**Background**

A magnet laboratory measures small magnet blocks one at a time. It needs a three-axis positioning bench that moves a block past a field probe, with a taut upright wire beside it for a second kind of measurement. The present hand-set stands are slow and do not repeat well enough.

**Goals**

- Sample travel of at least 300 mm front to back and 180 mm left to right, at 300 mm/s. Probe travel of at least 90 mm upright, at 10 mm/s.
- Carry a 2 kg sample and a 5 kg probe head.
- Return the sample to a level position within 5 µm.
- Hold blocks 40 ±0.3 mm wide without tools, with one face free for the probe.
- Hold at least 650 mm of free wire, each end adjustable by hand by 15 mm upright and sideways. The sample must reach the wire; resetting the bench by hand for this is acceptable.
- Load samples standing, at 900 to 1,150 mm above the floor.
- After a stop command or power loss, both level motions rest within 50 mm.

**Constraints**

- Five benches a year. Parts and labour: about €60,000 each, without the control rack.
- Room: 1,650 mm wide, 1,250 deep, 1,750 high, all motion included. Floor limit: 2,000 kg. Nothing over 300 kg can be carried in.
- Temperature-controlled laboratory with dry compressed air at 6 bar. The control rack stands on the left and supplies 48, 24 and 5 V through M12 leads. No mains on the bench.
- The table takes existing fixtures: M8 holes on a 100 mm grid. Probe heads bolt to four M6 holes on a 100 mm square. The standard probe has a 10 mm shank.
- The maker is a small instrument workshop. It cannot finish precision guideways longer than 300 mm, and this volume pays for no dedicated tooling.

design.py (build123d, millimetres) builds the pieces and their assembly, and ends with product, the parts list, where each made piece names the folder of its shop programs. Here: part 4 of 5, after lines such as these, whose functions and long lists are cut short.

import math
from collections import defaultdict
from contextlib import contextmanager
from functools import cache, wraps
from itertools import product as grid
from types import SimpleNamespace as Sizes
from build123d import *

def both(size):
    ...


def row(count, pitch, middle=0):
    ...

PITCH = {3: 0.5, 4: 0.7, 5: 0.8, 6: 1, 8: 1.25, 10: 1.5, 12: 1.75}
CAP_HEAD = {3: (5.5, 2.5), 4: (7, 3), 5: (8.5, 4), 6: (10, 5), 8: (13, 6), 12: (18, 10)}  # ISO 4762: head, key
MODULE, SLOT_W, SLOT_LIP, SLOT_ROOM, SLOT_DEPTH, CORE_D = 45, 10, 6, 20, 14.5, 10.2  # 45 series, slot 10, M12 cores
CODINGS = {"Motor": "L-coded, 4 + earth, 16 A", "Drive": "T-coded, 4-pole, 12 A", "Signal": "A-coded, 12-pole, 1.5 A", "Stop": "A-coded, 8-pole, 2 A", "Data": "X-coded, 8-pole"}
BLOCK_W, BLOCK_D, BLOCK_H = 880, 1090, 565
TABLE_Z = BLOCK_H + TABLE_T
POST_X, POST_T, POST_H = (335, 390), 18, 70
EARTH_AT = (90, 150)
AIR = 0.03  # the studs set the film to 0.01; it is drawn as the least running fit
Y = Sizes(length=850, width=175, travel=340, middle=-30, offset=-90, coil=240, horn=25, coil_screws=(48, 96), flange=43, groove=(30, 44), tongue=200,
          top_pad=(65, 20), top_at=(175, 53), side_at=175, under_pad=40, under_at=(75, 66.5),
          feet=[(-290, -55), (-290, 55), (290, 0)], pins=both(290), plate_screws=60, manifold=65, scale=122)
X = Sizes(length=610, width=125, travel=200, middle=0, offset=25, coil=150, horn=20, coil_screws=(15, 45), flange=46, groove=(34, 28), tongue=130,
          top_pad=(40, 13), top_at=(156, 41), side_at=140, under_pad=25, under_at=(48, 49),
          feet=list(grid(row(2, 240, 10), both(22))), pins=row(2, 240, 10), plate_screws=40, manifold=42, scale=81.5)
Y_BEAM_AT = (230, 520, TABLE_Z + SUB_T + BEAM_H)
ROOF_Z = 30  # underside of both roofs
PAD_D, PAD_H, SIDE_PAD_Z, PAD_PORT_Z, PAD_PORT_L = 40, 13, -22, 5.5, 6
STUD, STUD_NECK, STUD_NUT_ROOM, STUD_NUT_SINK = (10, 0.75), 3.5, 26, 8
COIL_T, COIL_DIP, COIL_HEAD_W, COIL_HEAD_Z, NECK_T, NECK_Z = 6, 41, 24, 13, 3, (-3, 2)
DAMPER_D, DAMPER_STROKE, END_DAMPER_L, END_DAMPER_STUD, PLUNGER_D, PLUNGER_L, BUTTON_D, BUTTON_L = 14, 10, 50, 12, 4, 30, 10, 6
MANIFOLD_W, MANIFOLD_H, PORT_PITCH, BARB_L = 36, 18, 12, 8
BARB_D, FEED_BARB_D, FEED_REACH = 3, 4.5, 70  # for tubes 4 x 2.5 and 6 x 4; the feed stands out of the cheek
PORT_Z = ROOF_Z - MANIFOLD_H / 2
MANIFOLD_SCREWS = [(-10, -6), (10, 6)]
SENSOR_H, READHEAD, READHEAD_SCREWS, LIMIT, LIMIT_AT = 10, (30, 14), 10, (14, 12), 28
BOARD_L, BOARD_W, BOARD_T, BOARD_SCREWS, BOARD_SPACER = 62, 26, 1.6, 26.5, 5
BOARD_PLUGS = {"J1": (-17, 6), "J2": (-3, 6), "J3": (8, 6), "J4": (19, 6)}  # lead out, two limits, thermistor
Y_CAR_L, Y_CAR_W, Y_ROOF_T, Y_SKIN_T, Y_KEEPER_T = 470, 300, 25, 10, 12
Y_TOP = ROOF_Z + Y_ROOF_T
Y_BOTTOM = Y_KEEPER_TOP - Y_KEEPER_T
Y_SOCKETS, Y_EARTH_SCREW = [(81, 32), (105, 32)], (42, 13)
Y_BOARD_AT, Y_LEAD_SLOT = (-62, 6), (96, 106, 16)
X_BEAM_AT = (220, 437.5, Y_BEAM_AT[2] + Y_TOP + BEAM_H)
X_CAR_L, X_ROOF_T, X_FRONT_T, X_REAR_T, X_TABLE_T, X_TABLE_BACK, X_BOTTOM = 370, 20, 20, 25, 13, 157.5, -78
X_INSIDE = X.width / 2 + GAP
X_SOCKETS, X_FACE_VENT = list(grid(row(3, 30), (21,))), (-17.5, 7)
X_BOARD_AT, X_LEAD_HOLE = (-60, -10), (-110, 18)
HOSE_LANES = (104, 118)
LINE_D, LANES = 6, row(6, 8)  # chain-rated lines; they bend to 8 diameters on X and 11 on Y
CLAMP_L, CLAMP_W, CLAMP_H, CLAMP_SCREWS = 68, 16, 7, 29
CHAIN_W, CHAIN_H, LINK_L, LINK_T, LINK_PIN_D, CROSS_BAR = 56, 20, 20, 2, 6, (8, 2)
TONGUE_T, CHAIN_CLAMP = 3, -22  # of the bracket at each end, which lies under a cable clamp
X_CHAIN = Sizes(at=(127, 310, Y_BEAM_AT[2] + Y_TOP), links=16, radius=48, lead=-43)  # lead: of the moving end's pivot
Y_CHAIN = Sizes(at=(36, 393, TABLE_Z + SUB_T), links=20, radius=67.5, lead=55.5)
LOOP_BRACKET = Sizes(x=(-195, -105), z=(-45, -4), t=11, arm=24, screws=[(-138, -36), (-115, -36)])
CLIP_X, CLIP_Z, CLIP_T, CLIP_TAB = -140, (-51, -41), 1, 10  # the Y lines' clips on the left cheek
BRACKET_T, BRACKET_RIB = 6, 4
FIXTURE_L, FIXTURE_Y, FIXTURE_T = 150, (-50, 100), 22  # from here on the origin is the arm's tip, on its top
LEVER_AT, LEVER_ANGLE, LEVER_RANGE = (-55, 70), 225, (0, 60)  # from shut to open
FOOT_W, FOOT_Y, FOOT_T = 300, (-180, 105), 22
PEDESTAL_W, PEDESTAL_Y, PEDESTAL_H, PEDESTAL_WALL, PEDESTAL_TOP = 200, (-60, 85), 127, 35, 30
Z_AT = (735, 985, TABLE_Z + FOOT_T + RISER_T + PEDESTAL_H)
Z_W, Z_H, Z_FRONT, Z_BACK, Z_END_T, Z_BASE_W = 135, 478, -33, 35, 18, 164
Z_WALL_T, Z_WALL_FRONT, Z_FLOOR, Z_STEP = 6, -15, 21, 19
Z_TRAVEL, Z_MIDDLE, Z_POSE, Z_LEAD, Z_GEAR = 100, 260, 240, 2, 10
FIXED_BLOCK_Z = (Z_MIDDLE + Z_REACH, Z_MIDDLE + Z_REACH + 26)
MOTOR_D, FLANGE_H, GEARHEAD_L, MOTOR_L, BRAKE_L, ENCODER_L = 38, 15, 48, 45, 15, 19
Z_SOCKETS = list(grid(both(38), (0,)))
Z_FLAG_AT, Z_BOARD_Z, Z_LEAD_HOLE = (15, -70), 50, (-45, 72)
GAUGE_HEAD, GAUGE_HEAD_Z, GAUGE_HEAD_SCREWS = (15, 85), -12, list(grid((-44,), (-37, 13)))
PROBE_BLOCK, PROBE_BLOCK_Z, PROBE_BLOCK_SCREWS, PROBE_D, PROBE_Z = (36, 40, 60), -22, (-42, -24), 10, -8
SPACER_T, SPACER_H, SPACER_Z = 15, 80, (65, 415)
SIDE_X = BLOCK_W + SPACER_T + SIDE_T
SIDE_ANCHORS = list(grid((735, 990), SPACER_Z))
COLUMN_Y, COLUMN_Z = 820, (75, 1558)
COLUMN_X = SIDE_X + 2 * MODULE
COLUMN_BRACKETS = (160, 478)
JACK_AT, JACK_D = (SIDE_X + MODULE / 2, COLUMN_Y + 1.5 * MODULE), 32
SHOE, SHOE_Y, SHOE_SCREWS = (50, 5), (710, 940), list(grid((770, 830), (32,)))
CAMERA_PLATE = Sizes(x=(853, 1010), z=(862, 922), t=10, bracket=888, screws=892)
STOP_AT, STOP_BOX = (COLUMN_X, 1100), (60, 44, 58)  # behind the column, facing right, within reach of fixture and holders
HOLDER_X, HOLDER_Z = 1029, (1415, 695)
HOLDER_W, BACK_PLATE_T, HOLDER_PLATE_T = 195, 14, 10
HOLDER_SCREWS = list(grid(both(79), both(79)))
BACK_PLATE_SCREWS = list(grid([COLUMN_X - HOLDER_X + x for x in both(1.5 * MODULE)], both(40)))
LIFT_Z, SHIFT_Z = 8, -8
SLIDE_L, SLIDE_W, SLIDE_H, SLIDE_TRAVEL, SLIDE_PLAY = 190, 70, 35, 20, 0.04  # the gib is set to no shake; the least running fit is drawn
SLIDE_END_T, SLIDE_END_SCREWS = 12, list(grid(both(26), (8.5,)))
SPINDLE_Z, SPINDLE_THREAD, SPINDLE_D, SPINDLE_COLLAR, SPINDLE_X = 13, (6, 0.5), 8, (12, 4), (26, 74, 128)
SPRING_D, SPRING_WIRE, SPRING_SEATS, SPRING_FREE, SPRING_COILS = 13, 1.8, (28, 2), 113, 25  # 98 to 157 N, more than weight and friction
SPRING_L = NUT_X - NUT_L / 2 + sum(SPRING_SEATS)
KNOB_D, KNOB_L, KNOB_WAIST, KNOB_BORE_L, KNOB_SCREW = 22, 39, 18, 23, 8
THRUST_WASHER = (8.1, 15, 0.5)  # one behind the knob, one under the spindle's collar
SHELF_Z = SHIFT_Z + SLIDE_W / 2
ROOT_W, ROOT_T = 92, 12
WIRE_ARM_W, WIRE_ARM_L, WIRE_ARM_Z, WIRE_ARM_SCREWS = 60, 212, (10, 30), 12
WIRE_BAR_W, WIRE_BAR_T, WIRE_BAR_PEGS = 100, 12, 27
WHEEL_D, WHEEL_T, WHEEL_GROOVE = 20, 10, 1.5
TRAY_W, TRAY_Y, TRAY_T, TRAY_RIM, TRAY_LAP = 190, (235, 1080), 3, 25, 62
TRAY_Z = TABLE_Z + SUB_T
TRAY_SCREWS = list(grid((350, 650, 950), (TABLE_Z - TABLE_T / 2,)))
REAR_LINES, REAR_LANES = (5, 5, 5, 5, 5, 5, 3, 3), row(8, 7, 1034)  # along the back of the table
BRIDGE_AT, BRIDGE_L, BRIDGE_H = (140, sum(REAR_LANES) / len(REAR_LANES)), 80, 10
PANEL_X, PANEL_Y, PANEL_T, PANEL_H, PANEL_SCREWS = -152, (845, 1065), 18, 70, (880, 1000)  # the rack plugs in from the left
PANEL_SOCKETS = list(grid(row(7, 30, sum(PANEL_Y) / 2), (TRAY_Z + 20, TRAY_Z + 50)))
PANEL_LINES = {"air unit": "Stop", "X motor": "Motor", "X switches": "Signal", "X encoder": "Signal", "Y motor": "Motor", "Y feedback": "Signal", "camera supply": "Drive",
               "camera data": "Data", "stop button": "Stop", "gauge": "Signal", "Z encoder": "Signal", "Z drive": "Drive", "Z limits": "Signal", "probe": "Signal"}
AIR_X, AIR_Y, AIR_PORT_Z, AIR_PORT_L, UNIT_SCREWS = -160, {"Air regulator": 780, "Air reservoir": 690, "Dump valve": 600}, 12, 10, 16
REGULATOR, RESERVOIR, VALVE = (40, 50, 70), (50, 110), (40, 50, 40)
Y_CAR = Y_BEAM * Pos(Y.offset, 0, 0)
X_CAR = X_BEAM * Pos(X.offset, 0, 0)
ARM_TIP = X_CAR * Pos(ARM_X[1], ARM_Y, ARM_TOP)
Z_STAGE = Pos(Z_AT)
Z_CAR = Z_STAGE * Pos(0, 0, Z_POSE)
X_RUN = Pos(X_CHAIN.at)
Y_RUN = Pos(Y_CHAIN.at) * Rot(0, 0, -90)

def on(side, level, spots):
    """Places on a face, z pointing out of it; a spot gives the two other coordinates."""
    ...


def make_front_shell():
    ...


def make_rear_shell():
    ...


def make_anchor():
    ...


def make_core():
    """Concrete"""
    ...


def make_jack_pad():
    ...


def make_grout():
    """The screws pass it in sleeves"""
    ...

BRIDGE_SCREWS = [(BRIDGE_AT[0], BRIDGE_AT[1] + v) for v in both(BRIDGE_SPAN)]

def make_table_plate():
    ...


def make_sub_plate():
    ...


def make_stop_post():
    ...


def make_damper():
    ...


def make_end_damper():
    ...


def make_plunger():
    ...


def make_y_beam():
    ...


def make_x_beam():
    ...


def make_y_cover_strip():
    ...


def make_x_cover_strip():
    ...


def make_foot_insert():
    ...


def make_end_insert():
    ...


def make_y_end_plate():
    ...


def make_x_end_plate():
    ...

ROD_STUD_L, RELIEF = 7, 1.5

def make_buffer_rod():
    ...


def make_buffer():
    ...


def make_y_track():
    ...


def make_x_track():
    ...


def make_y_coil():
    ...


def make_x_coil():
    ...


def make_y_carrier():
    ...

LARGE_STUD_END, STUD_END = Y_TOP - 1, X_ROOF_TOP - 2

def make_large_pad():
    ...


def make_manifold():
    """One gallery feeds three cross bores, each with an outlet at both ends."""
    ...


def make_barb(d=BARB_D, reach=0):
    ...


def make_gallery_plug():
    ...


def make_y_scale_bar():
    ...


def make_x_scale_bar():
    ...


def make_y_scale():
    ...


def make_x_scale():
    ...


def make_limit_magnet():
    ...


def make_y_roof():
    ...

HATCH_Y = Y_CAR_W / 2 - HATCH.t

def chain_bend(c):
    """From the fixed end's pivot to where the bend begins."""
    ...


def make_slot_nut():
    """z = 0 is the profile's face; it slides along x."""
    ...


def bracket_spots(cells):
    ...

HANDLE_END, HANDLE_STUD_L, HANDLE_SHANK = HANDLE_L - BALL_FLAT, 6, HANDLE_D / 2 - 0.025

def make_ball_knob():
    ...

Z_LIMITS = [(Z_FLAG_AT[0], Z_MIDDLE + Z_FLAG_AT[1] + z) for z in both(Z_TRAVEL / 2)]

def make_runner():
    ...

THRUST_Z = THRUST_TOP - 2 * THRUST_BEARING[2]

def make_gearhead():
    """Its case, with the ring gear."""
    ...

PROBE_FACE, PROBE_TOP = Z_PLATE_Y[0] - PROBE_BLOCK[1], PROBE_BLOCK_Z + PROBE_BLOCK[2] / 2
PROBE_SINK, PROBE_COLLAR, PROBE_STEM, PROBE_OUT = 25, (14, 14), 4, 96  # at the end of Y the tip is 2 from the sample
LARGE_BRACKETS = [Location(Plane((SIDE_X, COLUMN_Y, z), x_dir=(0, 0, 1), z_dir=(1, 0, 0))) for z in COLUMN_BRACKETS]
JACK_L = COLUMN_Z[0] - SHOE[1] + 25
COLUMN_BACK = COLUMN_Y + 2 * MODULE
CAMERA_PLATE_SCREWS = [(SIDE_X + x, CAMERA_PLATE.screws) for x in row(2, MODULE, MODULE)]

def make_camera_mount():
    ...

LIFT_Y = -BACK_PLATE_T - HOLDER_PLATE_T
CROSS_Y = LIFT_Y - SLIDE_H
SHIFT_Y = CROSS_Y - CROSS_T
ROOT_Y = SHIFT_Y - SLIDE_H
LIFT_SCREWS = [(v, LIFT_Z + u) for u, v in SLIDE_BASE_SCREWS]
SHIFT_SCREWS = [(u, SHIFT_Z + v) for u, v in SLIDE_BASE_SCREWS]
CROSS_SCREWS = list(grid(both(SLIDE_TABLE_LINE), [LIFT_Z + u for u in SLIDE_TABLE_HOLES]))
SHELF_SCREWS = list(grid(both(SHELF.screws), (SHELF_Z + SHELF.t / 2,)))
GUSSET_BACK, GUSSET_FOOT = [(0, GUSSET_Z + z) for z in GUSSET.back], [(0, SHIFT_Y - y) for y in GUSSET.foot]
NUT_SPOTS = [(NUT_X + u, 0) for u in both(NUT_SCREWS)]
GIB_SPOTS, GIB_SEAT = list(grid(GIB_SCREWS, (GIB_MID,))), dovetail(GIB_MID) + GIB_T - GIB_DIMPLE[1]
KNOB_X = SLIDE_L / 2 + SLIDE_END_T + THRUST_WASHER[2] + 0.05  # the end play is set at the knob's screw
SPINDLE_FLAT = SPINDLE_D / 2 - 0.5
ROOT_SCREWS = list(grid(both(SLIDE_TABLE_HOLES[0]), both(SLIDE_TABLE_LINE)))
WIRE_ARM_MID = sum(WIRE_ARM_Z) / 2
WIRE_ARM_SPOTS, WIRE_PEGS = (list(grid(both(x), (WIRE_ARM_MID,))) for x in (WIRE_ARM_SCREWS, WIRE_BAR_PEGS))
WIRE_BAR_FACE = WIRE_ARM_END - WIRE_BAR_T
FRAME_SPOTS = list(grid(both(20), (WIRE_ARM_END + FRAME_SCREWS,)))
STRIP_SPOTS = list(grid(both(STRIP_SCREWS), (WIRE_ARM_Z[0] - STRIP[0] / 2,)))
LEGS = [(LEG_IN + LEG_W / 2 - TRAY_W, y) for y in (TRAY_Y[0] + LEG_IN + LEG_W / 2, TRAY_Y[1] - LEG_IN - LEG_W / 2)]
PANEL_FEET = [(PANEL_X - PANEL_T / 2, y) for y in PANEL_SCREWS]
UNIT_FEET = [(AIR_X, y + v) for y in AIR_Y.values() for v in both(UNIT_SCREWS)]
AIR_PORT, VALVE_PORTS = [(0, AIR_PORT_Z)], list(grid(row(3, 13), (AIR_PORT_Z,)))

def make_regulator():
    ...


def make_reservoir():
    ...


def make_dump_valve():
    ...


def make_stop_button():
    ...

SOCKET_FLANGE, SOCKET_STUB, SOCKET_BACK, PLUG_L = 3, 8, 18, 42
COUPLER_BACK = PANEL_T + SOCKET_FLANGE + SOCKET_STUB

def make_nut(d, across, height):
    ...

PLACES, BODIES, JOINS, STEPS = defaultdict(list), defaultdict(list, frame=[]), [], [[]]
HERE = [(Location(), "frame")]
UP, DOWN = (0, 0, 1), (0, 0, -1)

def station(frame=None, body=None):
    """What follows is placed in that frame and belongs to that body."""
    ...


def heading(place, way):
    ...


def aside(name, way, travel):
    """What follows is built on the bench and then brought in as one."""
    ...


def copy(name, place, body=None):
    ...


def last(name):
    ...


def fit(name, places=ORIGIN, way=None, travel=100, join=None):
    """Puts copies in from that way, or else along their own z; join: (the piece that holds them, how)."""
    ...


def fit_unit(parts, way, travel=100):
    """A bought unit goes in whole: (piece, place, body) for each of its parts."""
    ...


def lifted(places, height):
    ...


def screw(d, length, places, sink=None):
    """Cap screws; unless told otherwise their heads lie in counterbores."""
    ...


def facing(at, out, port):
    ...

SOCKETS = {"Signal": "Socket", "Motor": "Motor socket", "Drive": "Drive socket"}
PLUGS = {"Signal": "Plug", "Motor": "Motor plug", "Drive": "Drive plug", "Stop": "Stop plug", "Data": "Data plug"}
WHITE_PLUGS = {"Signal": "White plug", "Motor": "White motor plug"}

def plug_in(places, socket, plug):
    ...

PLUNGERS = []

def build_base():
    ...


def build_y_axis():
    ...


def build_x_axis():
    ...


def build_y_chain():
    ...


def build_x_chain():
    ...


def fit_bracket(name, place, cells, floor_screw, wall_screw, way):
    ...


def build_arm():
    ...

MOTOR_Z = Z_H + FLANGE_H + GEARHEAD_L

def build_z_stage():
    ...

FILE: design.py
def build_column():
    right, camera = (1, 0, 0), CAMERA_PLATE
    fit("Side spacer", [Pos(BLOCK_W, 0, z) for z in SPACER_Z], right)
    fit("Side plate", way=right)
    screw(12, 55, on("+x", SIDE_X, SIDE_ANCHORS))
    fit("Floor shoe", [Pos(SIDE_X, 0, 0)], right)
    screw(8, 16, on("+x", SIDE_X + SHOE[1], SHOE_SCREWS), 0)
    with aside("Column unit", right, 100):
        fit("Column", [Pos(COLUMN_X, COLUMN_Y + MODULE, COLUMN_Z[0])])
        spots = [(SIDE_X + v, z + u) for z in COLUMN_BRACKETS for u, v in bracket_spots(2)]
        spots += [(HOLDER_X + u, z + v) for z in HOLDER_Z for u, v in BACK_PLATE_SCREWS]
        nuts = on("-y", COLUMN_Y, spots) + on("+y", COLUMN_BACK, [*CAMERA_PLATE_SCREWS, (STOP_AT[0] - MODULE / 2, STOP_AT[1])])
        fit("Slot nut", [place * Rot(0, 0, 90) for place in nuts], UP, COLUMN_Z[1])
        fit("Levelling foot", [Pos(*JACK_AT, SHOE[1])], DOWN, 40)
    for place in LARGE_BRACKETS:
        fit_bracket("Large bracket", place, 2, 16, 20, (0, -1, 0))
    with aside("Camera unit", (0, 1, 0), 100):
        fit("Camera plate", [Pos(0, COLUMN_BACK, 0)])
        fit_bracket("Small bracket", Pos(camera.bracket, COLUMN_BACK, camera.z[1]) * Rot(180, 0, 0), 1, 0, 16, (0, -1, 0))
        mount = Pos(camera.bracket, COLUMN_BACK - MODULE / 2, camera.z[1])
        fit_unit([("Camera mount", mount), ("Camera", mount * Pos(0, 0, 58))], UP)
        screw(8, 16, [mount * Rot(180, 0, 0) * Pos(0, 0, BRACKET_T)], 0)
    screw(8, 20, on("+y", COLUMN_BACK + camera.t, CAMERA_PLATE_SCREWS), 0)
    fit_bracket("Small bracket", facing((STOP_AT[0], COLUMN_BACK, STOP_AT[1]), (0, 1, 0), DOWN), 1, 20, 0, (0, 1, 0))
    box = facing((STOP_AT[0], COLUMN_BACK + MODULE / 2, STOP_AT[1]), right, UP)
    fit("Stop button", [box], (0, 1, 0))
    screw(8, 16, [box * Rot(180, 0, 0) * Pos(0, 0, BRACKET_T)], 0)


HAND_SLIDES = []
ALONG = Location(Plane((0, 0, SPINDLE_Z), x_dir=UP, z_dir=(1, 0, 0)))


def build_slide(name, place, ends, flipped):
    """A gibbed dovetail slide: its self-locking spindle moves the table both ways, and a spring takes up the backlash."""
    frame, out = HERE[-1][0] * place, (1, 0, 0)
    with station(frame), aside(name + " slide", UP, 40):
        fit("Slide base")
        fit("Slide spring", [ALONG * Pos(0, 0, -SPRING_SEATS[0])], travel=130)
        with station(body=name), aside(name + " table", out, SLIDE_L):
            with station(frame * Rot(0, 0, 180 * flipped)):
                fit("Slide table")
                fit("Gib", way=out, travel=SLIDE_L)
                fit("Set screw M4x12", on("-y", -GIB_SEAT - 12, GIB_SPOTS), travel=20)
            fit("Slide nut", way=DOWN, travel=30)
            screw(3, 10, on("+z", SLIDE_H, NUT_SPOTS))
        with station(body=name + " knob"):
            fit("Spindle", [ALONG], travel=90)
        fit("Thrust washer", lifted([ALONG], SLIDE_L / 2 - THRUST_WASHER[2]), travel=40)
        for turn in (180, 0):
            end = Rot(0, 0, turn) * Pos(SLIDE_L / 2, 0, 0)
            fit(ends, [end], heading(end, out), 50)
            screw(4, 20, [end * spot for spot in on("+x", SLIDE_END_T, SLIDE_END_SCREWS)], 0)
        fit("Thrust washer", lifted([ALONG], SLIDE_L / 2 + SLIDE_END_T), travel=30)
        with station(body=name + " knob"):
            fit("Knob", lifted([ALONG], KNOB_X), travel=40)
            fit("Set screw M4x6", [ALONG * spot for spot in on("+x", SPINDLE_FLAT + 6, [(0, KNOB_X + KNOB_SCREW)])], travel=20)
    count = len(PLACES[ends])
    HAND_SLIDES.append(Sizes(name=name, on=HERE[-1][1], frame=frame, n=len(HAND_SLIDES) + 1, ends=[f"{ends}-{count - 1}", f"{ends}-{count}"]))


def holder_frame(s):
    return Pos(HOLDER_X, COLUMN_Y, HOLDER_Z[s < 0]) * Rot(0, 90 - 90 * s, 0)


def build_holder(name, s):
    """s: 1 for the upper holder; the lower one is the same turned over."""
    front, frame = (0, -1, 0), holder_frame(s)
    with station(Pos(frame.position)):
        fit("Holder back plate", way=front)
        screw(8, 16, on("-y", -BACK_PLATE_T, BACK_PLATE_SCREWS))
    with station(frame):
        with aside(name + " holder", front, 100):
            fit("Holder plate")
            build_slide(name + " lift", facing((0, LIFT_Y, LIFT_Z), front, UP), "Black slide end", False)
            screw(5, 12, on("+y", -BACK_PLATE_T, LIFT_SCREWS))
        screw(6, 16, on("-y", LIFT_Y, HOLDER_SCREWS))
        with station(body=name + " lift"):
            with aside(name + " cross", front, 100):
                fit("Cross plate")
                build_slide(name + " shift", facing((0, SHIFT_Y, SHIFT_Z), front, (s, 0, 0)), "Bright slide end" if s > 0 else "Black slide end", s < 0)
                screw(5, 16, on("+y", CROSS_Y, SHIFT_SCREWS))
                with aside(name + " shelf", front, 120):
                    fit("Cross shelf")
                    fit("Gusset")
                    screw(4, 12, on("-z", SHELF_Z, GUSSET_FOOT))
                screw(4, 16, on("+y", CROSS_Y, SHELF_SCREWS + GUSSET_BACK))
            screw(5, 16, on("-y", SHIFT_Y, CROSS_SCREWS))
    with station(frame * Pos(0, ROOT_Y, SHIFT_Z), name + " shift"):
        with aside(name + " wire arm", front, 100):
            fit("Root plate")
            fit("Wire arm", way=front)
            screw(6, 16, on("+y", 0, WIRE_ARM_SPOTS))
        screw(5, 16, on("-y", -ROOT_T, ROOT_SCREWS))
        fit("Wire frame", way=DOWN)
        screw(5, 25, on("+z", WIRE_ARM_Z[1], FRAME_SPOTS))
        fit("Wire bar", way=front)
        screw(6, 16, on("-y", WIRE_BAR_FACE, WIRE_ARM_SPOTS))
        fit("Frame strip", way=front)
        screw(3, 8, on("-y", WIRE_BAR_FACE, STRIP_SPOTS))
        peg, guide = on("-y", WIRE_BAR_FACE, WIRE_PEGS)[::s]
        fit("Wire guide", [guide], travel=20)
        screw(5, 20, lifted([guide], WHEEL_T), 0)
        guide_screw = last("Screw M5x20")
        fit("Wire peg", [peg], travel=20)
    return guide_screw


def tie_tape(*screws):
    tape = copy("Warning tape", holder_frame(1) * Pos(WIRE_BAR_PEGS, ROOT_Y + WIRE_BAR_FACE - WHEEL_T - 2, SHIFT_Z + WIRE_ARM_MID), "upper shift")
    STEPS[-1].append({"put": [tape], "in_place": "tied"})
    JOINS.extend([tape, head, "tie"] for head in screws)

def build_shelf():
    under = TRAY_Z - TRAY_T
    with aside("Shelf unit", (-1, 0, 0), 100):
        fit("Shelf")
        fit("Shelf leg", on("+z", 0, LEGS), DOWN, 80, join=("Shelf", "weld"))  # fillet welds
        fit("Connector panel")
        screw(5, 10, on("-z", under, PANEL_FEET), 0)
        for spot, coding in zip(PANEL_SOCKETS, PANEL_LINES.values()):
            plug_in(on("+x", PANEL_X, [spot]), coding + " coupler", PLUGS[coding])
        for name, y in AIR_Y.items():
            fit(name, [Pos(AIR_X, y, TRAY_Z)])
        screw(4, 12, on("-z", under, UNIT_FEET), 0)
    screw(8, 16, on("-x", -TRAY_T, TRAY_SCREWS), 0)
    screw(4, 10, on("+z", TRAY_Z, [EARTH_AT]), 0)
    fit("Cable bridge", [Pos(*BRIDGE_AT, TABLE_Z)], travel=20)
    screw(4, 16, on("+z", TABLE_Z + BRIDGE_H, BRIDGE_SCREWS), 0)


build_base()
build_y_axis()
build_y_chain()
build_x_axis()
build_x_chain()
build_arm()
build_z_stage()
build_column()
tie_tape(build_holder("upper", 1), build_holder("lower", -1))
build_shelf()


# ================================================================== product
ALU, STEEL, TURNING, STAINLESS = "aluminium 6061-T6", "mild steel S235", "free-cutting steel 11SMnPb30", "stainless steel 303"
SHEET, PROFILE, ACETAL, TOUGH = "aluminium 5052-H32", "aluminium 6063-T6", "acetal (POM)", "alloy steel 42CrMo4"
BRIGHT, GREY, BLACK, WHITE = "aluminium", "#625f5a anodised aluminium", "#1c1d20 anodised aluminium", "#e6e6e4 paint"
GRANITE, STONE_GREY = "#4a4d4c granite", "#4a4d4c anodised aluminium"


def made(name, material=ALU, finish=BRIGHT, folder=None, **more):
    return name, {"folder": folder or name.lower().replace(" ", "_"), "material": material, "finish": finish, **more}


def bought(name, what, finish=None, material=None, grams=None, **more):
    return name, {key: value for key, value in dict(bought=what, finish=finish, material=material, grams=grams, **more).items() if value}


def male(d, z0, z1, pitch=None):
    return [{"male": True, "d": d, "pitch": pitch or PITCH[d], "from": [0, 0, z0], "to": [0, 0, z1]}]


def female(part):
    """The threads of a piece's hole table."""
    return [{"male": False, "d": h.d, "pitch": h.pitch, "from": list(h.at), "to": list(Vector(h.at) - Vector(h.out) * h.depth)} for h in part.holes if h.kind == "tap"]


def at(frame, *spot):
    return [round(v, 3) for v in (frame * Pos(*spot)).position]


def pieces():
    y_motor, x_motor = "ironless linear motor 48 V, 125 N, 450 N peak", "ironless linear motor 48 V, 70 N, 270 N peak"
    gear_motor = "DC servo 24 V 30 W with planetary gearbox 10:1, power-off brake and encoder"
    ball_screw, gauge, camera = "ball screw 12 x 2 with flanged nut, ends machined", "sealed linear encoder 5 V, 220 mm", "camera 24 V 3 W on a tilting mount"
    thrust, plug = "angular-contact bearing 708, 8 x 22 x 7", "M12 plug for cable of 3 to 8 mm, "
    dampers = {"End damper": "hydraulic shock absorber M12 x 1, 10 mm stroke, 9 J", "Damper": "hydraulic shock absorber M12 x 1 with long case, 10 mm stroke, 9 J"}
    stub = male(12, SOCKET_FLANGE, SOCKET_FLANGE + SOCKET_STUB, 1)
    plug_thread = [{"male": False, "d": 12, "pitch": 1, "from": [0, 0, 0], "to": [0, 0, SOCKET_STUB]}]
    return dict([
        made("Front shell", STEEL, WHITE), made("Rear shell", STEEL, WHITE), made("Anchor", TURNING, "zinc steel"), made("Jack pad", STEEL, "steel"),
        made("Table plate", STEEL, "#8b897f steel"), made("Sub plate"), made("Stop post"),
        made("Foot insert", STAINLESS, "stainless steel"), made("End insert", STAINLESS, "stainless steel"),
        made("Y end plate"), made("X end plate"), made("Buffer rod", STAINLESS, "stainless steel", threads=male(4, RELIEF, ROD_STUD_L)),
        made("Y carrier"), made("X carrier"), made("Manifold"), made("Y scale bar", finish=BLACK), made("X scale bar", finish=BLACK),
        made("Y cover strip", SHEET, STONE_GREY), made("X cover strip", SHEET, STONE_GREY), made("Chain bar", finish=BLACK), made("Junction board", "FR4", "green plastic"),
        made("Y roof", finish=GREY, threads=female(make_y_roof())),
        *[made(name, finish=GREY) for name in ("Y fixed cheek", "Y set cheek", "Y hatch", "Y keeper", "Y plug face", "Y blank face",
                                               "X roof", "X front wall", "X rear wall", "X keeper", "X plug face")],
        made("X blank face"), made("X table"), made("X hood", SHEET, GREY), made("Loop bracket", finish=BLACK), made("Cable clamp", ACETAL, "black plastic"),
        made("Arm", PROFILE), made("Fixture plate"), made("Lever"), made("Fence"),
        made("Handle rod", TOUGH, "nickel steel", threads=male(4, HANDLE_END + RELIEF, HANDLE_END + HANDLE_STUD_L)),
        made("Foot plate"), made("Riser"), made("Pedestal"),
        *[made(name, finish=BLACK) for name in ("Z body", "Z base", "Z head", "Saddle", "Fixed block", "Floating block", "Retainer")],
        made("Z cover", SHEET, BLACK), made("Z plate"), made("Motor flange"), made("Probe block", ACETAL, "white plastic"),
        made("Side plate"), made("Side spacer"), made("Floor shoe", STEEL, "black paint"), made("Column", PROFILE), made("Camera plate"),
        made("Holder back plate"), made("Holder plate"), made("Slide base", finish=BLACK), made("Slide table", finish=BLACK),
        made("Black slide end", finish=BLACK), made("Bright slide end", folder="black_slide_end"),
        made("Slide nut", "phosphor bronze", "bronze"), made("Gib", "phosphor bronze", "bronze"),
        made("Spindle", STAINLESS, "stainless steel", threads=male(6, SPINDLE_X[0], SPINDLE_X[1] - 2, SPINDLE_THREAD[1])),
        made("Slide spring", "spring steel", "steel"), made("Knob", finish=BLACK),
        made("Cross plate"), made("Cross shelf"), made("Gusset"), made("Root plate", finish=BLACK), made("Wire arm"), made("Wire frame"), made("Frame strip"),
        made("Wire bar", ACETAL, "black plastic"), made("Wire guide", STAINLESS, "stainless steel"),
        made("Shelf", STEEL, WHITE), made("Shelf leg", STEEL, WHITE), made("Connector panel"), made("Cable bridge", ACETAL, "black plastic"),

        bought("Concrete core", "ready-mixed concrete C30/37", "grey concrete", "concrete", round(make_core().volume * 0.0023)),
        bought("Grout bed", "non-shrink cement grout", "grey concrete", "concrete", round(make_grout().volume * 0.0022)),
        # the beams are no catalogue parts: a stone works laps each slab and bonds it on its plinth; each is drawn in one piece
        bought("Y beam", "granite guide beam 850 x 175 x 100: grade 00 slab bonded on a plinth", GRANITE, "granite", round(make_y_beam().volume * 0.00305)),
        bought("X beam", "granite guide beam 610 x 125 x 100: grade 00 slab bonded on a plinth", GRANITE, "granite", round(make_x_beam().volume * 0.00305)),
        bought("Y magnet track", y_motor, "nickel steel", "steel", 4500, threads=female(make_y_track())),
        bought("Y coil", y_motor, "copper", "copper", 520, threads=female(make_y_coil())),
        bought("X magnet track", x_motor, "nickel steel", "steel", 2700, threads=female(make_x_track())),
        bought("X coil", x_motor, "copper", "copper", 320, threads=female(make_x_coil())),
        bought("Large pad", "porous air bearing 65 mm, 660 N, on a ball stud", BLACK, "aluminium", 170,
               threads=male(STUD[0], Y.top_pad[1] + STUD_NECK, LARGE_STUD_END, STUD[1])),
        bought("Set pad", "porous air bearing 40 mm, 220 N, on a ball stud", BLACK, "aluminium", 55,
               threads=male(STUD[0], PAD_H + STUD_NECK, STUD_END, STUD[1])),
        bought("Bonded pad", "porous air bearing 40 mm, 220 N, on a ball foot sprung to 140 N", BLACK, "aluminium", 42),
        bought("Small pad", "porous air bearing 25 mm, 80 N, on a ball foot sprung to 55 N", BLACK, "aluminium", 20),
        *[bought(name, what + ", M5 with sealing ring", "brass", "brass", grams, threads=male(5, 0, -3.5))
          for name, what, grams in (("Barb", "barbed fitting for tube 4 x 2.5", 2), ("Feed barb", "long barbed fitting for tube 6 x 4", 22), ("Gallery plug", "blanking plug", 2))],
        *[bought(f"{axis} chain", f"energy chain 56 x 20, R {c.radius:g}, {c.links} links", "black plastic", "PA6", 8 * c.links) for axis, c in (("Y", Y_CHAIN), ("X", X_CHAIN))],
        bought("Chain bracket", "end bracket for energy chain 56 x 20", "black plastic", "PA6", 7), bought("Cable clip", "nylon P-clip for 6 mm cable", "black plastic", "PA6", 1),
        bought("Thrust washer", "plain-bearing thrust washer 8 x 15 x 0.5", "grey plastic", "PA6", 0.1),
        bought("Twin inlet", "double banjo fitting M5 for 8 mm tube", "black plastic", "PA6", 20, threads=male(5, 0, -3.5)),
        bought("Air regulator", "air filter regulator 5 bar with dryer cartridge and pressure switch 24 V", "grey plastic", "aluminium", 350, threads=female(make_regulator())),
        bought("Air reservoir", "air reservoir 0.2 l, 10 bar, with non-return valve", "aluminium", "aluminium", 170, threads=female(make_reservoir())),
        bought("Dump valve", "3/2 solenoid valve 24 V 2 W, normally shut and venting, with silencer", "grey plastic", "aluminium", 190, threads=female(make_dump_valve())),
        bought("Grommet", "rubber grommet 8 x 11 x 1.5", "black rubber", "rubber", 0.5),
        bought("Buffer", "elastomer buffer 12 x 12 with M4 stud", "black rubber", "rubber", 3, threads=male(4, 0, -7)),
        bought("Damper", dampers["Damper"], "blackened steel", "steel", 120, threads=male(12, 0, -POST_T, 1)),
        bought("End damper", dampers["End damper"], "blackened steel", "steel", 55, threads=male(12, 0, -END_DAMPER_STUD, 1)),
        *[bought(name + " plunger", what, "steel", "steel", 6) for name, what in dampers.items()],
        bought("Y scale", "steel scale tape, 20 micron, 360 mm", "brass", "steel", 4), bought("X scale", "steel scale tape, 20 micron, 220 mm", "brass", "steel", 2),
        bought("Readhead", "optical readhead 5 V 0.1 A", "black plastic", "zinc", 12), bought("Limit sensor", "Hall limit sensor 5 V 0.01 A", "black plastic", "PA6", 3),
        bought("Limit magnet", "MAGNET 6x3"), bought("Board spacer", "nylon spacer 6 x 5 for M3", "white plastic", "PA6", 0.1),
        *[bought(name, "M12 panel socket, " + CODINGS[coding], "nickel steel", "brass", 14, threads=male(12, 0, -8, 1) + stub) for coding, name in SOCKETS.items()],
        *[bought(coding + " coupler", "M12 feed-through coupler, " + what, "nickel steel", "brass", 28, threads=male(12, 0, -COUPLER_BACK, 1) + stub) for coding, what in CODINGS.items()],
        *[bought(name, plug + CODINGS[coding], finish, "PA6", 20, threads=plug_thread) for plugs, finish in ((PLUGS, "black plastic"), (WHITE_PLUGS, "white plastic"))
          for coding, name in plugs.items()],
        bought("Steel plug", plug + CODINGS["Drive"] + ", shielded", "chrome", "brass", 35, threads=plug_thread),
        bought("Stop button", "emergency stop button 24 V 2 A, two break contacts, in its box", "red plastic", "PC", 130, threads=female(make_stop_button())),
        bought("Slot nut", "T-slot nut M8, slot 10", "zinc steel", "steel", 20, threads=female(make_slot_nut())),
        bought("Small bracket", "die-cast gusset bracket 45 x 45", "#9fa8b0 aluminium", "aluminium", 60),
        bought("Large bracket", "die-cast gusset bracket 90 x 90", "#77858c aluminium", "aluminium", 290),
        bought("Levelling foot", "levelling foot M12", "zinc steel", "steel", 170, threads=male(12, 48, JACK_L)),
        bought("Ball knob", "ball knob DIN 319, 16 mm, M4", "black plastic", "bakelite", 3, threads=female(make_ball_knob())),
        bought("Pivot screw", "shoulder screw ISO 7379, 10 x 20, M8", "steel", "steel", 27, threads=male(8, 0, -13)),
        bought("Wire peg", "knurled thumb screw M5 x 10", "black plastic", "steel", 8, threads=male(5, 0, -10)),
        bought("Warning tape", "woven barrier tape, a band of thin webbing", "#c8324a fabric", "fabric", 4, flexible=True),
        bought("Rail", "miniature guide rail size 15, 280 mm", "steel", "steel", 290),
        bought("Runner", "miniature guide block size 15 with wipers", "steel", "steel", 60, threads=female(make_runner())),
        bought("Ball screw", ball_screw, "steel", "steel", 280, threads=male(8, FIXED_BLOCK_Z[1] - 1, FIXED_BLOCK_Z[1] + 10, 1)), bought("Ball nut", ball_screw, "steel", "steel", 105),
        bought("Thrust inner ring", thrust, "steel", "steel", 5), bought("Thrust outer ring", thrust, "steel", "steel", 8),
        bought("Floating inner ring", "BEARING 626"), bought("Floating outer ring", "BEARING 626"),
        bought("Coupling", "bellows coupling 20 x 30, 6 mm clamp hubs, 2 Nm", "stainless steel", "aluminium", 22),
        bought("Gearhead", gear_motor, "blackened steel", "steel", 160, threads=female(make_gearhead())), bought("Gearhead output", gear_motor, "steel", "steel", 100),
        bought("Motor stator", gear_motor, "chrome", "steel", 190), bought("Motor rotor", gear_motor, "copper", "copper", 70),
        bought("Motor brake", gear_motor, "chrome", "steel", 60), bought("Motor encoder", gear_motor, "black plastic", "PA6", 20),
        bought("Gauge housing", gauge, "aluminium", "aluminium", 240), bought("Gauge head", gauge, "#8a8582 aluminium", "aluminium", 90),
        bought("Probe", "axial Hall probe 5 V 0.01 A, 10 mm shank, 4 mm stem", "#6b4526 plastic", "bakelite", 8),
        bought("Camera mount", camera, BLACK, "aluminium", 300, threads=female(make_camera_mount())), bought("Camera", camera, "aluminium", "aluminium", 350),
        bought("Stud nut", "ISO4035 M10x0.75"), bought("Locknut", "ISO4035 M8x1"), bought("Wave washer", "DIN137 M10"),
        bought("Brass screw", "ISO4762 M6x40", "brass"), bought("Brass washer", "ISO7089 M6", "brass"),
        *[bought(name, f"{standard} {name.split()[-1]}", "stainless steel") for kind, standard in (("Screw", "ISO4762"), ("Button screw", "ISO7380"), ("Set screw", "ISO4026"), ("Dowel", "ISO2338"))
          for name in PLACES if name.startswith(kind + " ")],
    ])


def stroke(g):
    return row(2, g.travel, g.middle - g.offset)


Z_STROKE = row(2, Z_TRAVEL, Z_MIDDLE - Z_POSE)
TURNS_PER_MM = 360 / SPINDLE_THREAD[1]
# Each axis runs from stop to stop, and nothing meets in any pose: at the end of Y the fixture is 25 from the column.
# For work at the wire the arm is slid to the right in its slot nuts; the controller then keeps Y in front of the column
JOINTS = [
    {"name": "y", "type": "slide", "on": "frame", "moves": "Y carriage", "at": at(Y_CAR, 0, 0, 0), "axis": [0, 1, 0], "range": stroke(Y)},
    {"name": "x", "type": "slide", "on": "Y carriage", "moves": "X carriage", "at": at(X_CAR, 0, 0, 0), "axis": [1, 0, 0], "range": stroke(X)},
    {"name": "z", "type": "slide", "on": "frame", "moves": "Z carriage", "at": at(Z_CAR, 0, 0, 0), "axis": [0, 0, 1], "range": Z_STROKE},
    {"name": "z screw", "type": "hinge", "on": "frame", "moves": "Z screw", "at": at(Z_STAGE, 0, 0, THRUST_Z), "axis": [0, 0, 1]},
    {"name": "z rotor", "type": "hinge", "on": "frame", "moves": "Z rotor", "at": at(Z_STAGE, 0, 0, MOTOR_Z), "axis": [0, 0, 1]},
    {"name": "lever", "type": "hinge", "on": "X carriage", "moves": "lever", "at": at(ARM_TIP, *LEVER_AT, FIXTURE_T), "axis": [0, 0, 1], "range": list(LEVER_RANGE),
     "holds_by": ["Wave washer-1", "Lever-1"]},  # on a sample, which isn't drawn, the eccentric locks itself 36 from its shut end
]
STOPS = [{"joint": joint, "at": end, "between": [moving, f"{stop}-{first + i}"]}
         for joint, ends, moving, stop, first in (("y", stroke(Y), "Y carrier-1", "End damper", 1), ("x", stroke(X), "X carrier-1", "End damper", 3), ("z", Z_STROKE, "Saddle-1", "Buffer", 1))
         for i, end in enumerate(ends)]
STOPS += [{"joint": "lever", "at": end, "between": ["Lever-1", f"Dowel 6x20-{i + 1}"]} for i, end in enumerate(LEVER_RANGE)]
COUPLES = [{"follows": "z screw", "drive": "z", "ratio": -360 / Z_LEAD, "between": ["Ball screw-1", "Ball nut-1"], "unit": True},
           {"follows": "z rotor", "drive": "z screw", "ratio": Z_GEAR, "between": ["Motor rotor-1", "Gearhead output-1"], "unit": True}]
JOINTS += [{"name": d.name, "type": "slide", "on": d.on, "moves": d.name, "at": at(d.frame, 0, 0, 0), "axis": heading(d.frame, DOWN), "range": [0, DAMPER_STROKE]} for d in PLUNGERS]
FOLLOWERS = [{"joint": d.name, "between": d.between, "toward": -1} for d in PLUNGERS]
SPRINGS = []
for h in HAND_SLIDES:
    along = {"on": h.on, "at": at(h.frame, SLIDE_L / 2, 0, SPINDLE_Z), "axis": heading(h.frame, (1, 0, 0))}
    JOINTS += [{"name": h.name + " knob", "type": "hinge", "moves": h.name + " knob", "range": list(both(TURNS_PER_MM * SLIDE_TRAVEL / 2)), **along},
               {"name": h.name, "type": "slide", "moves": h.name, "range": list(both(SLIDE_TRAVEL / 2)), **along}]
    COUPLES.append({"follows": h.name, "drive": h.name + " knob", "ratio": -1 / TURNS_PER_MM, "between": [f"Slide nut-{h.n}", f"Spindle-{h.n}"]})
    STOPS += [{"joint": h.name, "at": end, "between": [f"Slide table-{h.n}", plate]} for end, plate in zip(both(SLIDE_TRAVEL / 2), h.ends)]
    SPRINGS.append({"copy": f"Slide spring-{h.n}", "from": [h.on, at(h.frame, -SPRING_SEATS[0], 0, SPINDLE_Z)], "to": [h.name, at(h.frame, SPRING_L - SPRING_SEATS[0], 0, SPINDLE_Z)]})

# ================================================================== cables and hoses
WORLD = Location()
BLACK_LEAD, GREY_LEAD, HOSE, TUBE = "black rubber", "#8d9094 plastic", "#a9c9bd plastic", "#3d7fc4 plastic"
PLUG_END = SOCKET_FLANGE + PLUG_L
BOARD_FACE = BOARD_SPACER + BOARD_T
FEED_END = Y.manifold + MANIFOLD_W / 2 + FEED_REACH + BARB_L
PANEL_END = PANEL_X + PLUG_END
PANEL_AT = dict(zip(PANEL_LINES, PANEL_SOCKETS))


def cable(d, finish, *runs, sweep=0):
    """Each run is (body, frame, corners). A corner is rounded to the sweep where there is room, and never under three diameters."""
    marks = [(body, Vector(at(frame, *corner))) for body, frame, corners in runs for corner in corners]
    legs = [b - a for (_, a), (_, b) in zip(marks, marks[1:])]
    points = [(*marks[0], legs[0])]
    for (body, corner), a, b in zip(marks[1:], legs, legs[1:]):
        slope = math.tan(math.radians(a.get_angle(b)) / 2)
        setback = max(3.2 * d * slope, min(sweep * slope, a.length / 2, b.length / 2))
        points += [(body, corner - a.normalized() * setback, a), (body, corner + b.normalized() * setback, b)]
    points.append((*marks[-1], legs[-1]))
    points = [p for p, after in zip(points, [*points[1:], None]) if not after or (after[1] - p[1]).length > 1]
    return {"d": d, "finish": finish, "through": [[body, [round(v, 2) for v in spot], [round(v, 3) for v in way.normalized()]] for body, spot, way in points]}


def air_tubes(g, pad_d):
    """From each manifold to its six pads, and from one manifold to the other."""
    barb, side, top = MANIFOLD_W / 2 + BARB_L, g.width / 2 + AIR + PAD_PORT_Z, AIR + PAD_PORT_Z
    inner, middle, outer = row(3, PORT_PITCH, g.manifold)
    top_port, side_port = g.top_at[0] - pad_d / 2 - PAD_PORT_L, g.side_at - PAD_D / 2 - PAD_PORT_L
    under, low = [[v + (g.under_pad / 2 + PAD_PORT_L + more) / math.sqrt(2) for v in g.under_at] for more in (0, 13.5)], -g.flange - top
    quarter = [[(barb, inner, PORT_Z), (top_port - 45, inner, PORT_Z), (top_port - 15, g.top_at[1], top), (top_port, g.top_at[1], top)],
               [(barb, middle, PORT_Z), (barb + 30, middle, PORT_Z), (barb + 50, side, 14), (side_port - 15, side, 14), (side_port - 15, side, SIDE_PAD_Z), (side_port, side, SIDE_PAD_Z)],
               [(barb, outer, PORT_Z), (barb + 12, outer, PORT_Z), (barb + 22, under[1][1], 6), (*under[1], -24), (*under[1], low), (*under[0], low)]]
    return [[(0, y, PORT_Z) for y in both(g.manifold - barb)], *[[(k * x, s * y, z) for x, y, z in tube] for tube in quarter for k, s in grid(both(1), both(1))]]


def y_leads():
    """Inside the Y carriage: (diameter, corners)."""
    back, (motor, z), (feedback, _) = SOCKET_BACK - Y_CAR_L / 2, *Y_SOCKETS
    board, coil, low, slot = HATCH_Y - BOARD_FACE, (NECK_Z[1] + COIL_HEAD_Z) / 2, Y_BOTTOM - SENSOR_H / 2, Y_LEAD_SLOT[1] - 2
    (out, plug_z), *limits, (warm, _) = [(Y_BOARD_AT[0] + u, Y_BOARD_AT[1] + v) for u, v in BOARD_PLUGS.values()]
    return [(5, [(back, motor, z), (-135, motor, z), (-80, 70, coil), (-80, COIL_HEAD_W / 2, coil)]),
            (3, [(0, Y.scale - READHEAD[1] / 2, low), (0, slot, low), (0, slot, -30), (-20, 110, -12), (-135, 110, -12), (-135, feedback + 2, z), (back, feedback + 2, z)]),
            (3, [(out, board, plug_z), (out, 105, plug_z), (-120, 103, plug_z), (-145, feedback - 2, z), (back, feedback - 2, z)]),
            (2, [(-32, COIL_HEAD_W / 2, coil), (-32, 100, coil), (warm, 115, plug_z), (warm, board, plug_z)]),
            *[(2, [(x, Y.scale - LIMIT[1] / 2, low), (x, slot, low), (x, slot, -24 - x / 7), (u, 103, -8), (u, 103, plug_z), (u, board, plug_z)]) for x, (u, _) in zip(both(LIMIT_AT), limits)]]


def x_leads():
    """Inside the X carriage and under its hood."""
    back, z, (motor, switches, encoder) = SOCKET_BACK - X_CAR_L / 2, X_SOCKETS[0][1], [y for y, _ in X_SOCKETS]
    board, coil, low, (hole, hole_z) = X_INSIDE + X_REAR_T + BOARD_FACE, (NECK_Z[1] + COIL_HEAD_Z) / 2, X_BOTTOM - SENSOR_H / 2, X_LEAD_HOLE
    (out, plug_z), *limits, (warm, _) = [(X_BOARD_AT[0] + u, X_BOARD_AT[1] - v) for u, v in BOARD_PLUGS.values()]
    lug = (MANIFOLD_SCREWS[0][0] - CAP_HEAD[3][0] / 2, MANIFOLD_SCREWS[0][1] - X.manifold, ROOF_Z - MANIFOLD_H - 2)
    return [(5, [(back, motor + 2, z), (-135, motor + 2, z), (-105, -30, coil), (-60, -30, coil), (-60, -COIL_HEAD_W / 2, coil)]),
            (2, [(back, motor - 3, z), (-135, motor - 3, z), (-110, lug[1], z), (-85, *lug[1:]), lug]),
            (3, [(0, X.scale + READHEAD[1] / 2, low), (0, 99, low), (0, 99, -40), (hole - 3, 95, -40), (hole - 3, 95, hole_z), (hole - 3, 55, hole_z), (-135, encoder, z), (back, encoder, z)]),
            (3, [(out, board, plug_z), (out, 110, plug_z), (hole + 3, 96, plug_z), (hole + 3, 96, hole_z), (hole + 3, 45, hole_z), (-135, switches, z), (back, switches, z)]),
            (2, [(warm, COIL_HEAD_W / 2, coil), (warm, 48, coil), (hole, 56, hole_z - 5), (hole, 106, hole_z - 5), (warm, 106, 0), (warm, 106, plug_z), (warm, board, plug_z)]),
            *[(2, [(x, X.scale + LIMIT[1] / 2, low), (x, 104, low), (x, 104, -55), (u, 106, -35), (u, 106, plug_z), (u, board, plug_z)]) for x, (u, _) in zip(both(LIMIT_AT), limits)]]


def z_leads():
    """Inside the Z body and round its motor."""
    (left, _), (right, _), back, plug, r = *Z_SOCKETS, Z_H - SOCKET_BACK, Z_H + PLUG_END, MOTOR_D / 2
    board, brake, sensor = Z_STEP - BOARD_FACE, MOTOR_Z + MOTOR_L + BRAKE_L / 2, Z_STEP - SENSOR_H / 2
    (u1, plug_z), (u2, _) = [(u, Z_BOARD_Z + v) for u, v in (BOARD_PLUGS["J2"], BOARD_PLUGS["J3"])]
    return [(5, [(left, 0, plug), (left, 0, MOTOR_Z + 16), (-r, 0, MOTOR_Z + 16)]),
            (2, [(left + 2, 2, plug), (left + 2, 2, plug + 10), (0, r + 10, MOTOR_Z + 20), (0, r + 10, brake), (0, r, brake)]),
            (4, [(left, 0, back), (left, 0, back - 25), (0, -16, back - 25), (right, 0, back - 25), (right, 0, back)]),
            *[(2, [(x - LIMIT[1] / 2, sensor, z), (lane, sensor, z), (lane, Z_STEP - 3, z - 20), (lane, Z_STEP - 3, 75), (u, 2, 68), (u, 2, plug_z), (u, board, plug_z)])
              for (x, z), lane, u in zip(Z_LIMITS[::-1], (-2, 2), (u1, u2))]]


def through_chain(c, frame, lane, bodies):
    """From the clamp at its fixed end to the clamp at its moving end."""
    mouth, crown, low, high = CHAIN_CLAMP - CLAMP_W / 2, chain_bend(c) + c.radius, CHAIN_H / 2, CHAIN_H / 2 + 2 * c.radius
    return [(bodies[0], frame, [(mouth - 25, lane, low), (mouth, lane, low), (crown, lane, low)]), (bodies[1], frame, [(crown, lane, high), (c.lead + mouth, lane, high)])]


def from_panel(name, lane):
    """Over the shelf, along the sub-plate and through the Y chain."""
    (y, z), x, lying = PANEL_AT[name], Y_CHAIN.at[0] + lane, TRAY_Z + LINE_D / 2
    return [("frame", WORLD, [(PANEL_END, y, z), (x, y, z), (x, 740, lying), (x, 500, lying)]), *through_chain(Y_CHAIN, Y_RUN, lane, ("frame", "Y carriage"))]


def x_line(i, name):
    """Y chain, a turn on the Y carriage, X chain, a turn on the X carriage, plug."""
    lane, x_lane, (socket, z) = LANES[i], LANES[3 - i], X_SOCKETS[i]
    back, out, high = Y_CHAIN.lead + CHAIN_CLAMP - 35 - 8 * i, -X_CHAIN.at[0] - 30 - 8 * i, 2 * Y_CHAIN.radius + CHAIN_H / 2
    turn, tip = -X_CAR_L / 2 - PLUG_END - 25 - 8 * i, -X_CAR_L / 2 - PLUG_END
    y, level = X_CHAIN.at[1] - X_BEAM_AT[1] + x_lane, LOOP_BRACKET.z[1] + CHAIN_H / 2
    return cable(LINE_D, BLACK_LEAD, *from_panel(name, lane),
                 ("Y carriage", Y_RUN, [(back, lane, high), (back, X_CHAIN.at[0] + out - Y_CHAIN.at[0], high)]), ("Y carriage", X_RUN, [(out, x_lane, CHAIN_H / 2)]),
                 *through_chain(X_CHAIN, X_RUN, x_lane, ("Y carriage", "X carriage")),
                 ("X carriage", X_CAR, [(turn, y, level), (turn, socket, z), (tip, socket, z)]), sweep=80)


def y_line(i, name):
    """Motor and feedback: from the Y chain down, forward in the clips on the cheek, and up to the carriage's front."""
    lane, (socket, z), low = LANES[4 + i], Y_SOCKETS[i], CLIP_Z[i]
    back, tip, side = -15 - 10 * i, -Y_CAR_L / 2 - PLUG_END, Y_CAR_W / 2 + CLIP_T + LINE_D / 2
    return cable(LINE_D, BLACK_LEAD, *from_panel(name, lane),
                 ("Y carriage", Y_CAR, [(back, Y_BEAM_AT[0] - Y_CHAIN.at[0] - lane, Y_TOP - CHAIN_H / 2), (back, side, low), (CLIP_X, side, low), (tip - 30 + 10 * i, side, low),
                                        (tip - 55 + 10 * i, socket, z), (tip, socket, z)]), sweep=80)


def hose(i):
    """From the dump valve: two arch freely to the X carriage, and the third passes the Y chain to the Y carriage."""
    x, y, z = AIR_X + VALVE_PORTS[i][0], AIR_Y["Dump valve"] - VALVE[1] / 2 - AIR_PORT_L, TRAY_Z + AIR_PORT_Z
    if i == 2:
        lane, side = Y_CHAIN.at[0] + LANES[3], Y_BEAM_AT[0] - Y_CHAIN.at[0] - LANES[3]
        return cable(LINE_D, HOSE, ("frame", WORLD, [(x, y, z), (x, 520, z), (lane, 500, z + 6)]), *through_chain(Y_CHAIN, Y_RUN, LANES[3], ("frame", "Y carriage")),
                     ("Y carriage", Y_CAR, [(-45, side, Y_TOP - CHAIN_H / 2), (0, side, PORT_Z), (0, FEED_END, PORT_Z)]), sweep=80)
    lane = HOSE_LANES[1 - i]
    return cable(8, HOSE, ("frame", WORLD, [(x, y, z), (x, 480, z), (-120 + 16 * i, 270, z + 6), (-150 + 14 * i, 345, 745), (-160 + 14 * i, 400, 835)]),
                 ("X carriage", X_CAR, [(-340, lane - 20, -15), (-250, lane, PORT_Z), (-18, lane, PORT_Z)]), sweep=150)


def air_unit():
    """The hoses between regulator, reservoir and valve; the valve's lead to the pressure switch, and the line from there."""
    (regulator, reservoir, valve), z, reach, high = AIR_Y.values(), TRAY_Z + AIR_PORT_Z, REGULATOR[1] / 2 + AIR_PORT_L, TRAY_Z + 55
    (y, socket_z), side = PANEL_AT["air unit"], AIR_X + REGULATOR[0] / 2
    return [*[cable(8, HOSE, ("frame", WORLD, [(AIR_X, a - reach, z), (AIR_X, b + reach, z)])) for a, b in ((regulator, reservoir), (reservoir, valve))],
            cable(4, BLACK_LEAD, ("frame", WORLD, [(AIR_X + 11, valve, high), (side + 20, valve, high), (side + 20, regulator, high), (side, regulator, high)])),
            cable(4, BLACK_LEAD, ("frame", WORLD, [(side, regulator, socket_z), (PANEL_END + 25, regulator, socket_z), (PANEL_END + 25, y, socket_z), (PANEL_END, y, socket_z)]))]


def rear_line(i, finish, *runs, sweep=30):
    """It ends along the back of the table, at a plug of the panel."""
    (socket, z), y, d = PANEL_SOCKETS[i - len(REAR_LANES)], REAR_LANES[i], REAR_LINES[i]
    lying = TABLE_Z + d / 2
    return cable(d, finish, *runs, ("frame", WORLD, [(520, y, lying), (BRIDGE_AT[0] - 30, y, lying), (20, y, z), (-60, socket, z), (PANEL_END, socket, z)]), sweep=sweep)


def down_the_back(i, x, top):
    y = REAR_LANES[i] - Z_AT[1]
    return "frame", Z_STAGE, [(x, y, top), (x, y, 45), (-PEDESTAL_W / 2 - 16, y, 22), (-PEDESTAL_W / 2 - 16, y, 6 - PEDESTAL_H), (-FOOT_W / 2 - 20, y, 6 - PEDESTAL_H)]


def camera_line(i):
    """It hangs behind the column and passes through the pedestal."""
    x, y = 865 + 14 * i, REAR_LANES[i]
    return rear_line(i, GREY_LEAD, ("frame", WORLD, [(x, 962.5, 1005), (x, y - 25, 1005), (x - 35, y - 15, 840), (925, y, 700), (900, y, 654), (565, y, 654)]))


def stop_line():
    x, y, lane = STOP_AT[0] + STOP_BOX[2] / 2, COLUMN_BACK + MODULE / 2, REAR_LANES[2]
    return rear_line(2, BLACK_LEAD, ("frame", WORLD, [(x, y, STOP_AT[1] - STOP_BOX[0] / 2), (x, y, 850), (960, lane, 700), (915, lane, 654), (565, lane, 654)]))


def earth_lead():
    """It bonds the sub-plate to the shelf, and so to the table and the panel."""
    (x, y), (end, z), lying = EARTH_AT, TRAY_SCREWS[0], TRAY_Z + 1.5
    return cable(3, "#9aa53a plastic", ("frame", WORLD, [(x - CAP_HEAD[4][0] / 2, y, lying), (-12, y, lying), (-12, y + 30, z), (-TRAY_T - 4, end - CAP_HEAD[8][0] / 2, z)]))


def taut_wire():
    """Beryllium copper, clamped under both thumb screws and laid over both guides; a lift then draws it taut."""
    runs, y, r = [], WIRE_BAR_FACE - WHEEL_T / 2, WHEEL_D / 2 - WHEEL_GROOVE + 0.2
    for name, s in (("upper", 1), ("lower", -1)):
        corners = [(-s * WIRE_BAR_PEGS, y, WIRE_ARM_MID + 5.2), (s * (WIRE_BAR_PEGS + r), y, WIRE_ARM_MID + r + 0.5)]
        runs.append((name + " shift", holder_frame(s) * Pos(0, ROOT_Y, SHIFT_Z), corners[::s]))
    return cable(0.3, "copper", *runs, sweep=r)


GAUGE_X, GAUGE_Y = -Z_W / 2 - GAUGE_HEAD[0] / 2, -32
PROBE_GLAND = PROBE_FACE - PROBE_COLLAR[1] / 2

# Supply, from a rack of its own, where each rail has its fuse; no mains comes to the bench, and the rack's leads plug into the free side of the connector panel.
#   48 V 20 A supply: amplifier 1, limited to 3 A of its 11 A peak, to the Y coil by the Y motor line; amplifier 2, limited to 1 A of its 8 A peak, to the X coil by the X motor line; each line has its carriage's earth.
#   24 V 5 A supply: DC amplifier, 1.6 A, 2 A peak, limited at set-up to what lifts a 5 kg head, to the Z motor, and brake output, 0.3 A, to its brake, both by the Z drive line and the link under the Z head;
#     0.2 A to the camera by its supply line; 0.1 A to the dump valve by the air unit's line; 0.1 A round the stop loop.
#   5 V 2 A from the controller, on the same two pins of every signal plug: encoder input 1, limit inputs and thermistor input of Y, 11 cores, by the Y feedback line and the Y junction board;
#     encoder input 2 by the X encoder line; limit and thermistor inputs of X by the X switches line and the X junction board; encoder input 3 by the Z encoder line;
#     encoder input 4 by the gauge line; limit inputs of Z by the Z limits line and the Z junction board; analogue input by the probe line.
#   Stop loop: stop button and pressure switch in series, to a safety relay with delayed contacts, stop category 1. The amplifiers brake at once, Y in 24 mm and 0.16 s, X in 28 mm and 0.19 s;
#     after 0.25 s the relay cuts 48 V and the Z amplifier, break contacts short both coils, the Z brake drops and the dump valve vents the pads. The reservoir has to bridge that time.
#     Vented, the carriages stand on their graphite pads and hold about 350 N on Y and 180 N on X: so they are parked for loading, and so a power cut stops them within 40 mm.
#     A speed over 330 mm/s, a following error or a lost encoder signal opens the same loop.
#   Air, 5 bar: regulator, reservoir, dump valve, one hose to the Y manifolds and two to those of X, a tube to each pad.
CABLES = [
    *[x_line(i, name) for i, name in enumerate(("X motor", "X switches", "X encoder"))], *[y_line(i, name) for i, name in enumerate(("Y motor", "Y feedback"))],
    *[hose(i) for i in range(3)], *air_unit(), stop_line(), earth_lead(),
    *[cable(4, TUBE, ("Y carriage", Y_CAR, corners)) for corners in air_tubes(Y, Y.top_pad[0])],
    *[cable(4, TUBE, ("X carriage", X_CAR, corners)) for corners in air_tubes(X, X.top_pad[0])],
    *[cable(d, BLACK_LEAD, ("Y carriage", Y_CAR, corners)) for d, corners in y_leads()],
    *[cable(d, BLACK_LEAD, ("X carriage", X_CAR, corners)) for d, corners in x_leads()],
    *[cable(d, GREY_LEAD, ("frame", Z_STAGE, corners)) for d, corners in z_leads()],
    *[camera_line(i) for i in range(2)],
    rear_line(6, GREY_LEAD, ("frame", Z_STAGE, [(BOARD_PLUGS["J1"][0], Z_STEP - BOARD_FACE, Z_BOARD_Z + 6), (BOARD_PLUGS["J1"][0], 0, Z_BOARD_Z + 6), (Z_LEAD_HOLE[0], 0, Z_LEAD_HOLE[1])]),
              down_the_back(6, *Z_LEAD_HOLE), sweep=0),
    rear_line(4, GREY_LEAD, ("frame", Z_STAGE, [(0, MOTOR_D / 2, MOTOR_Z + MOTOR_L + BRAKE_L + 8)]), down_the_back(4, 0, MOTOR_Z + MOTOR_L + BRAKE_L + 8)),
    rear_line(5, GREY_LEAD, ("frame", Z_STAGE, [(*Z_SOCKETS[1], Z_H + PLUG_END), (*Z_SOCKETS[1], 590)]), down_the_back(5, 58, 575), sweep=60),
    rear_line(3, BLACK_LEAD, ("Z carriage", Z_CAR, [(GAUGE_X, GAUGE_Y, GAUGE_HEAD_Z + GAUGE_HEAD[1] / 2), (GAUGE_X, GAUGE_Y, 70), (GAUGE_X - 22, GAUGE_Y, 145), (GAUGE_X - 10, GAUGE_Y + 5, 285)]),
              down_the_back(3, -70, 510), sweep=60),
    rear_line(7, "#6b4526 plastic", ("Z carriage", Z_CAR, [(0, PROBE_GLAND, PROBE_Z - PROBE_COLLAR[0] / 2), (0, PROBE_GLAND, -32), (-88, PROBE_FACE, -50), (-92, -20, -90)]),
              down_the_back(7, -78, 190), sweep=60),
    taut_wire(),
]

if __name__ == "__main__":
    assembly = Compound(children=[
        *[place * make_front_shell() for place in PLACES["Front shell"]],  # Front shell
        *[place * make_rear_shell() for place in PLACES["Rear shell"]],  # Rear shell
        *[place * make_anchor() for place in PLACES["Anchor"]],  # Anchor
        *[place * make_core() for place in PLACES["Concrete core"]],  # Concrete core
        *[place * make_jack_pad() for place in PLACES["Jack pad"]],  # Jack pad
        *[place * make_grout() for place in PLACES["Grout bed"]],  # Grout bed
        *[place * make_table_plate() for place in PLACES["Table plate"]],  # Table plate
        *[place * make_sub_plate() for place in PLACES["Sub plate"]],  # Sub plate
        *[place * make_y_beam() for place in PLACES["Y beam"]],  # Y beam
        *[place * make_foot_insert() for place in PLACES["Foot insert"]],  # Foot insert
        *[place * make_end_insert() for place in PLACES["End insert"]],  # End insert
        *[place * make_y_track() for place in PLACES["Y magnet track"]],  # Y magnet track
        *[place * make_y_end_plate() for place in PLACES["Y end plate"]],  # Y end plate
        *[place * make_buffer_rod() for place in PLACES["Buffer rod"]],  # Buffer rod
        *[place * make_end_damper() for place in PLACES["End damper"]],  # End damper
        *[place * make_plunger() for place in PLACES["End damper plunger"]],  # End damper plunger
        *[place * make_y_cover_strip() for place in PLACES["Y cover strip"]],  # Y cover strip
        *[place * make_x_cover_strip() for place in PLACES["X cover strip"]],  # X cover strip
        *[place * make_buffer() for place in PLACES["Buffer"]],  # Buffer
        *[place * make_y_scale_bar() for place in PLACES["Y scale bar"]],  # Y scale bar
        *[place * make_limit_magnet() for place in PLACES["Limit magnet"]],  # Limit magnet
        *[place * make_y_scale() for place in PLACES["Y scale"]],  # Y scale
        *[place * make_stop_post() for place in PLACES["Stop post"]],  # Stop post
        *[place * make_damper() for place in PLACES["Damper"]],  # Damper
        *[place * make_plunger() for place in PLACES["Damper plunger"]],  # Damper plunger
        *[place * make_y_roof() for place in PLACES["Y roof"]],  # Y roof
        *[place * make_large_pad() for place in PLACES["Large pad"]],  # Large pad
        *[place * make_nut(10, 16, 5) for place in PLACES["Stud nut"]],  # Stud nut
        *[place * make_y_carrier() for place in PLACES["Y carrier"]],  # Y carrier
        *[place * make_y_coil() for place in PLACES["Y coil"]],  # Y coil
        *[place * make_manifold() for place in PLACES["Manifold"]],  # Manifold
        *[place * make_barb() for place in PLACES["Barb"]],  # Barb
        *[place * make_gallery_plug() for place in PLACES["Gallery plug"]],  # Gallery plug
        *[place * make_barb(FEED_BARB_D, FEED_REACH) for place in PLACES["Feed barb"]],  # Feed barb
        *[place * make_x_beam() for place in PLACES["X beam"]],  # X beam
        *[place * make_x_track() for place in PLACES["X magnet track"]],  # X magnet track
        *[place * make_x_end_plate() for place in PLACES["X end plate"]],  # X end plate
        *[place * make_x_scale_bar() for place in PLACES["X scale bar"]],  # X scale bar
        *[place * make_x_scale() for place in PLACES["X scale"]],  # X scale
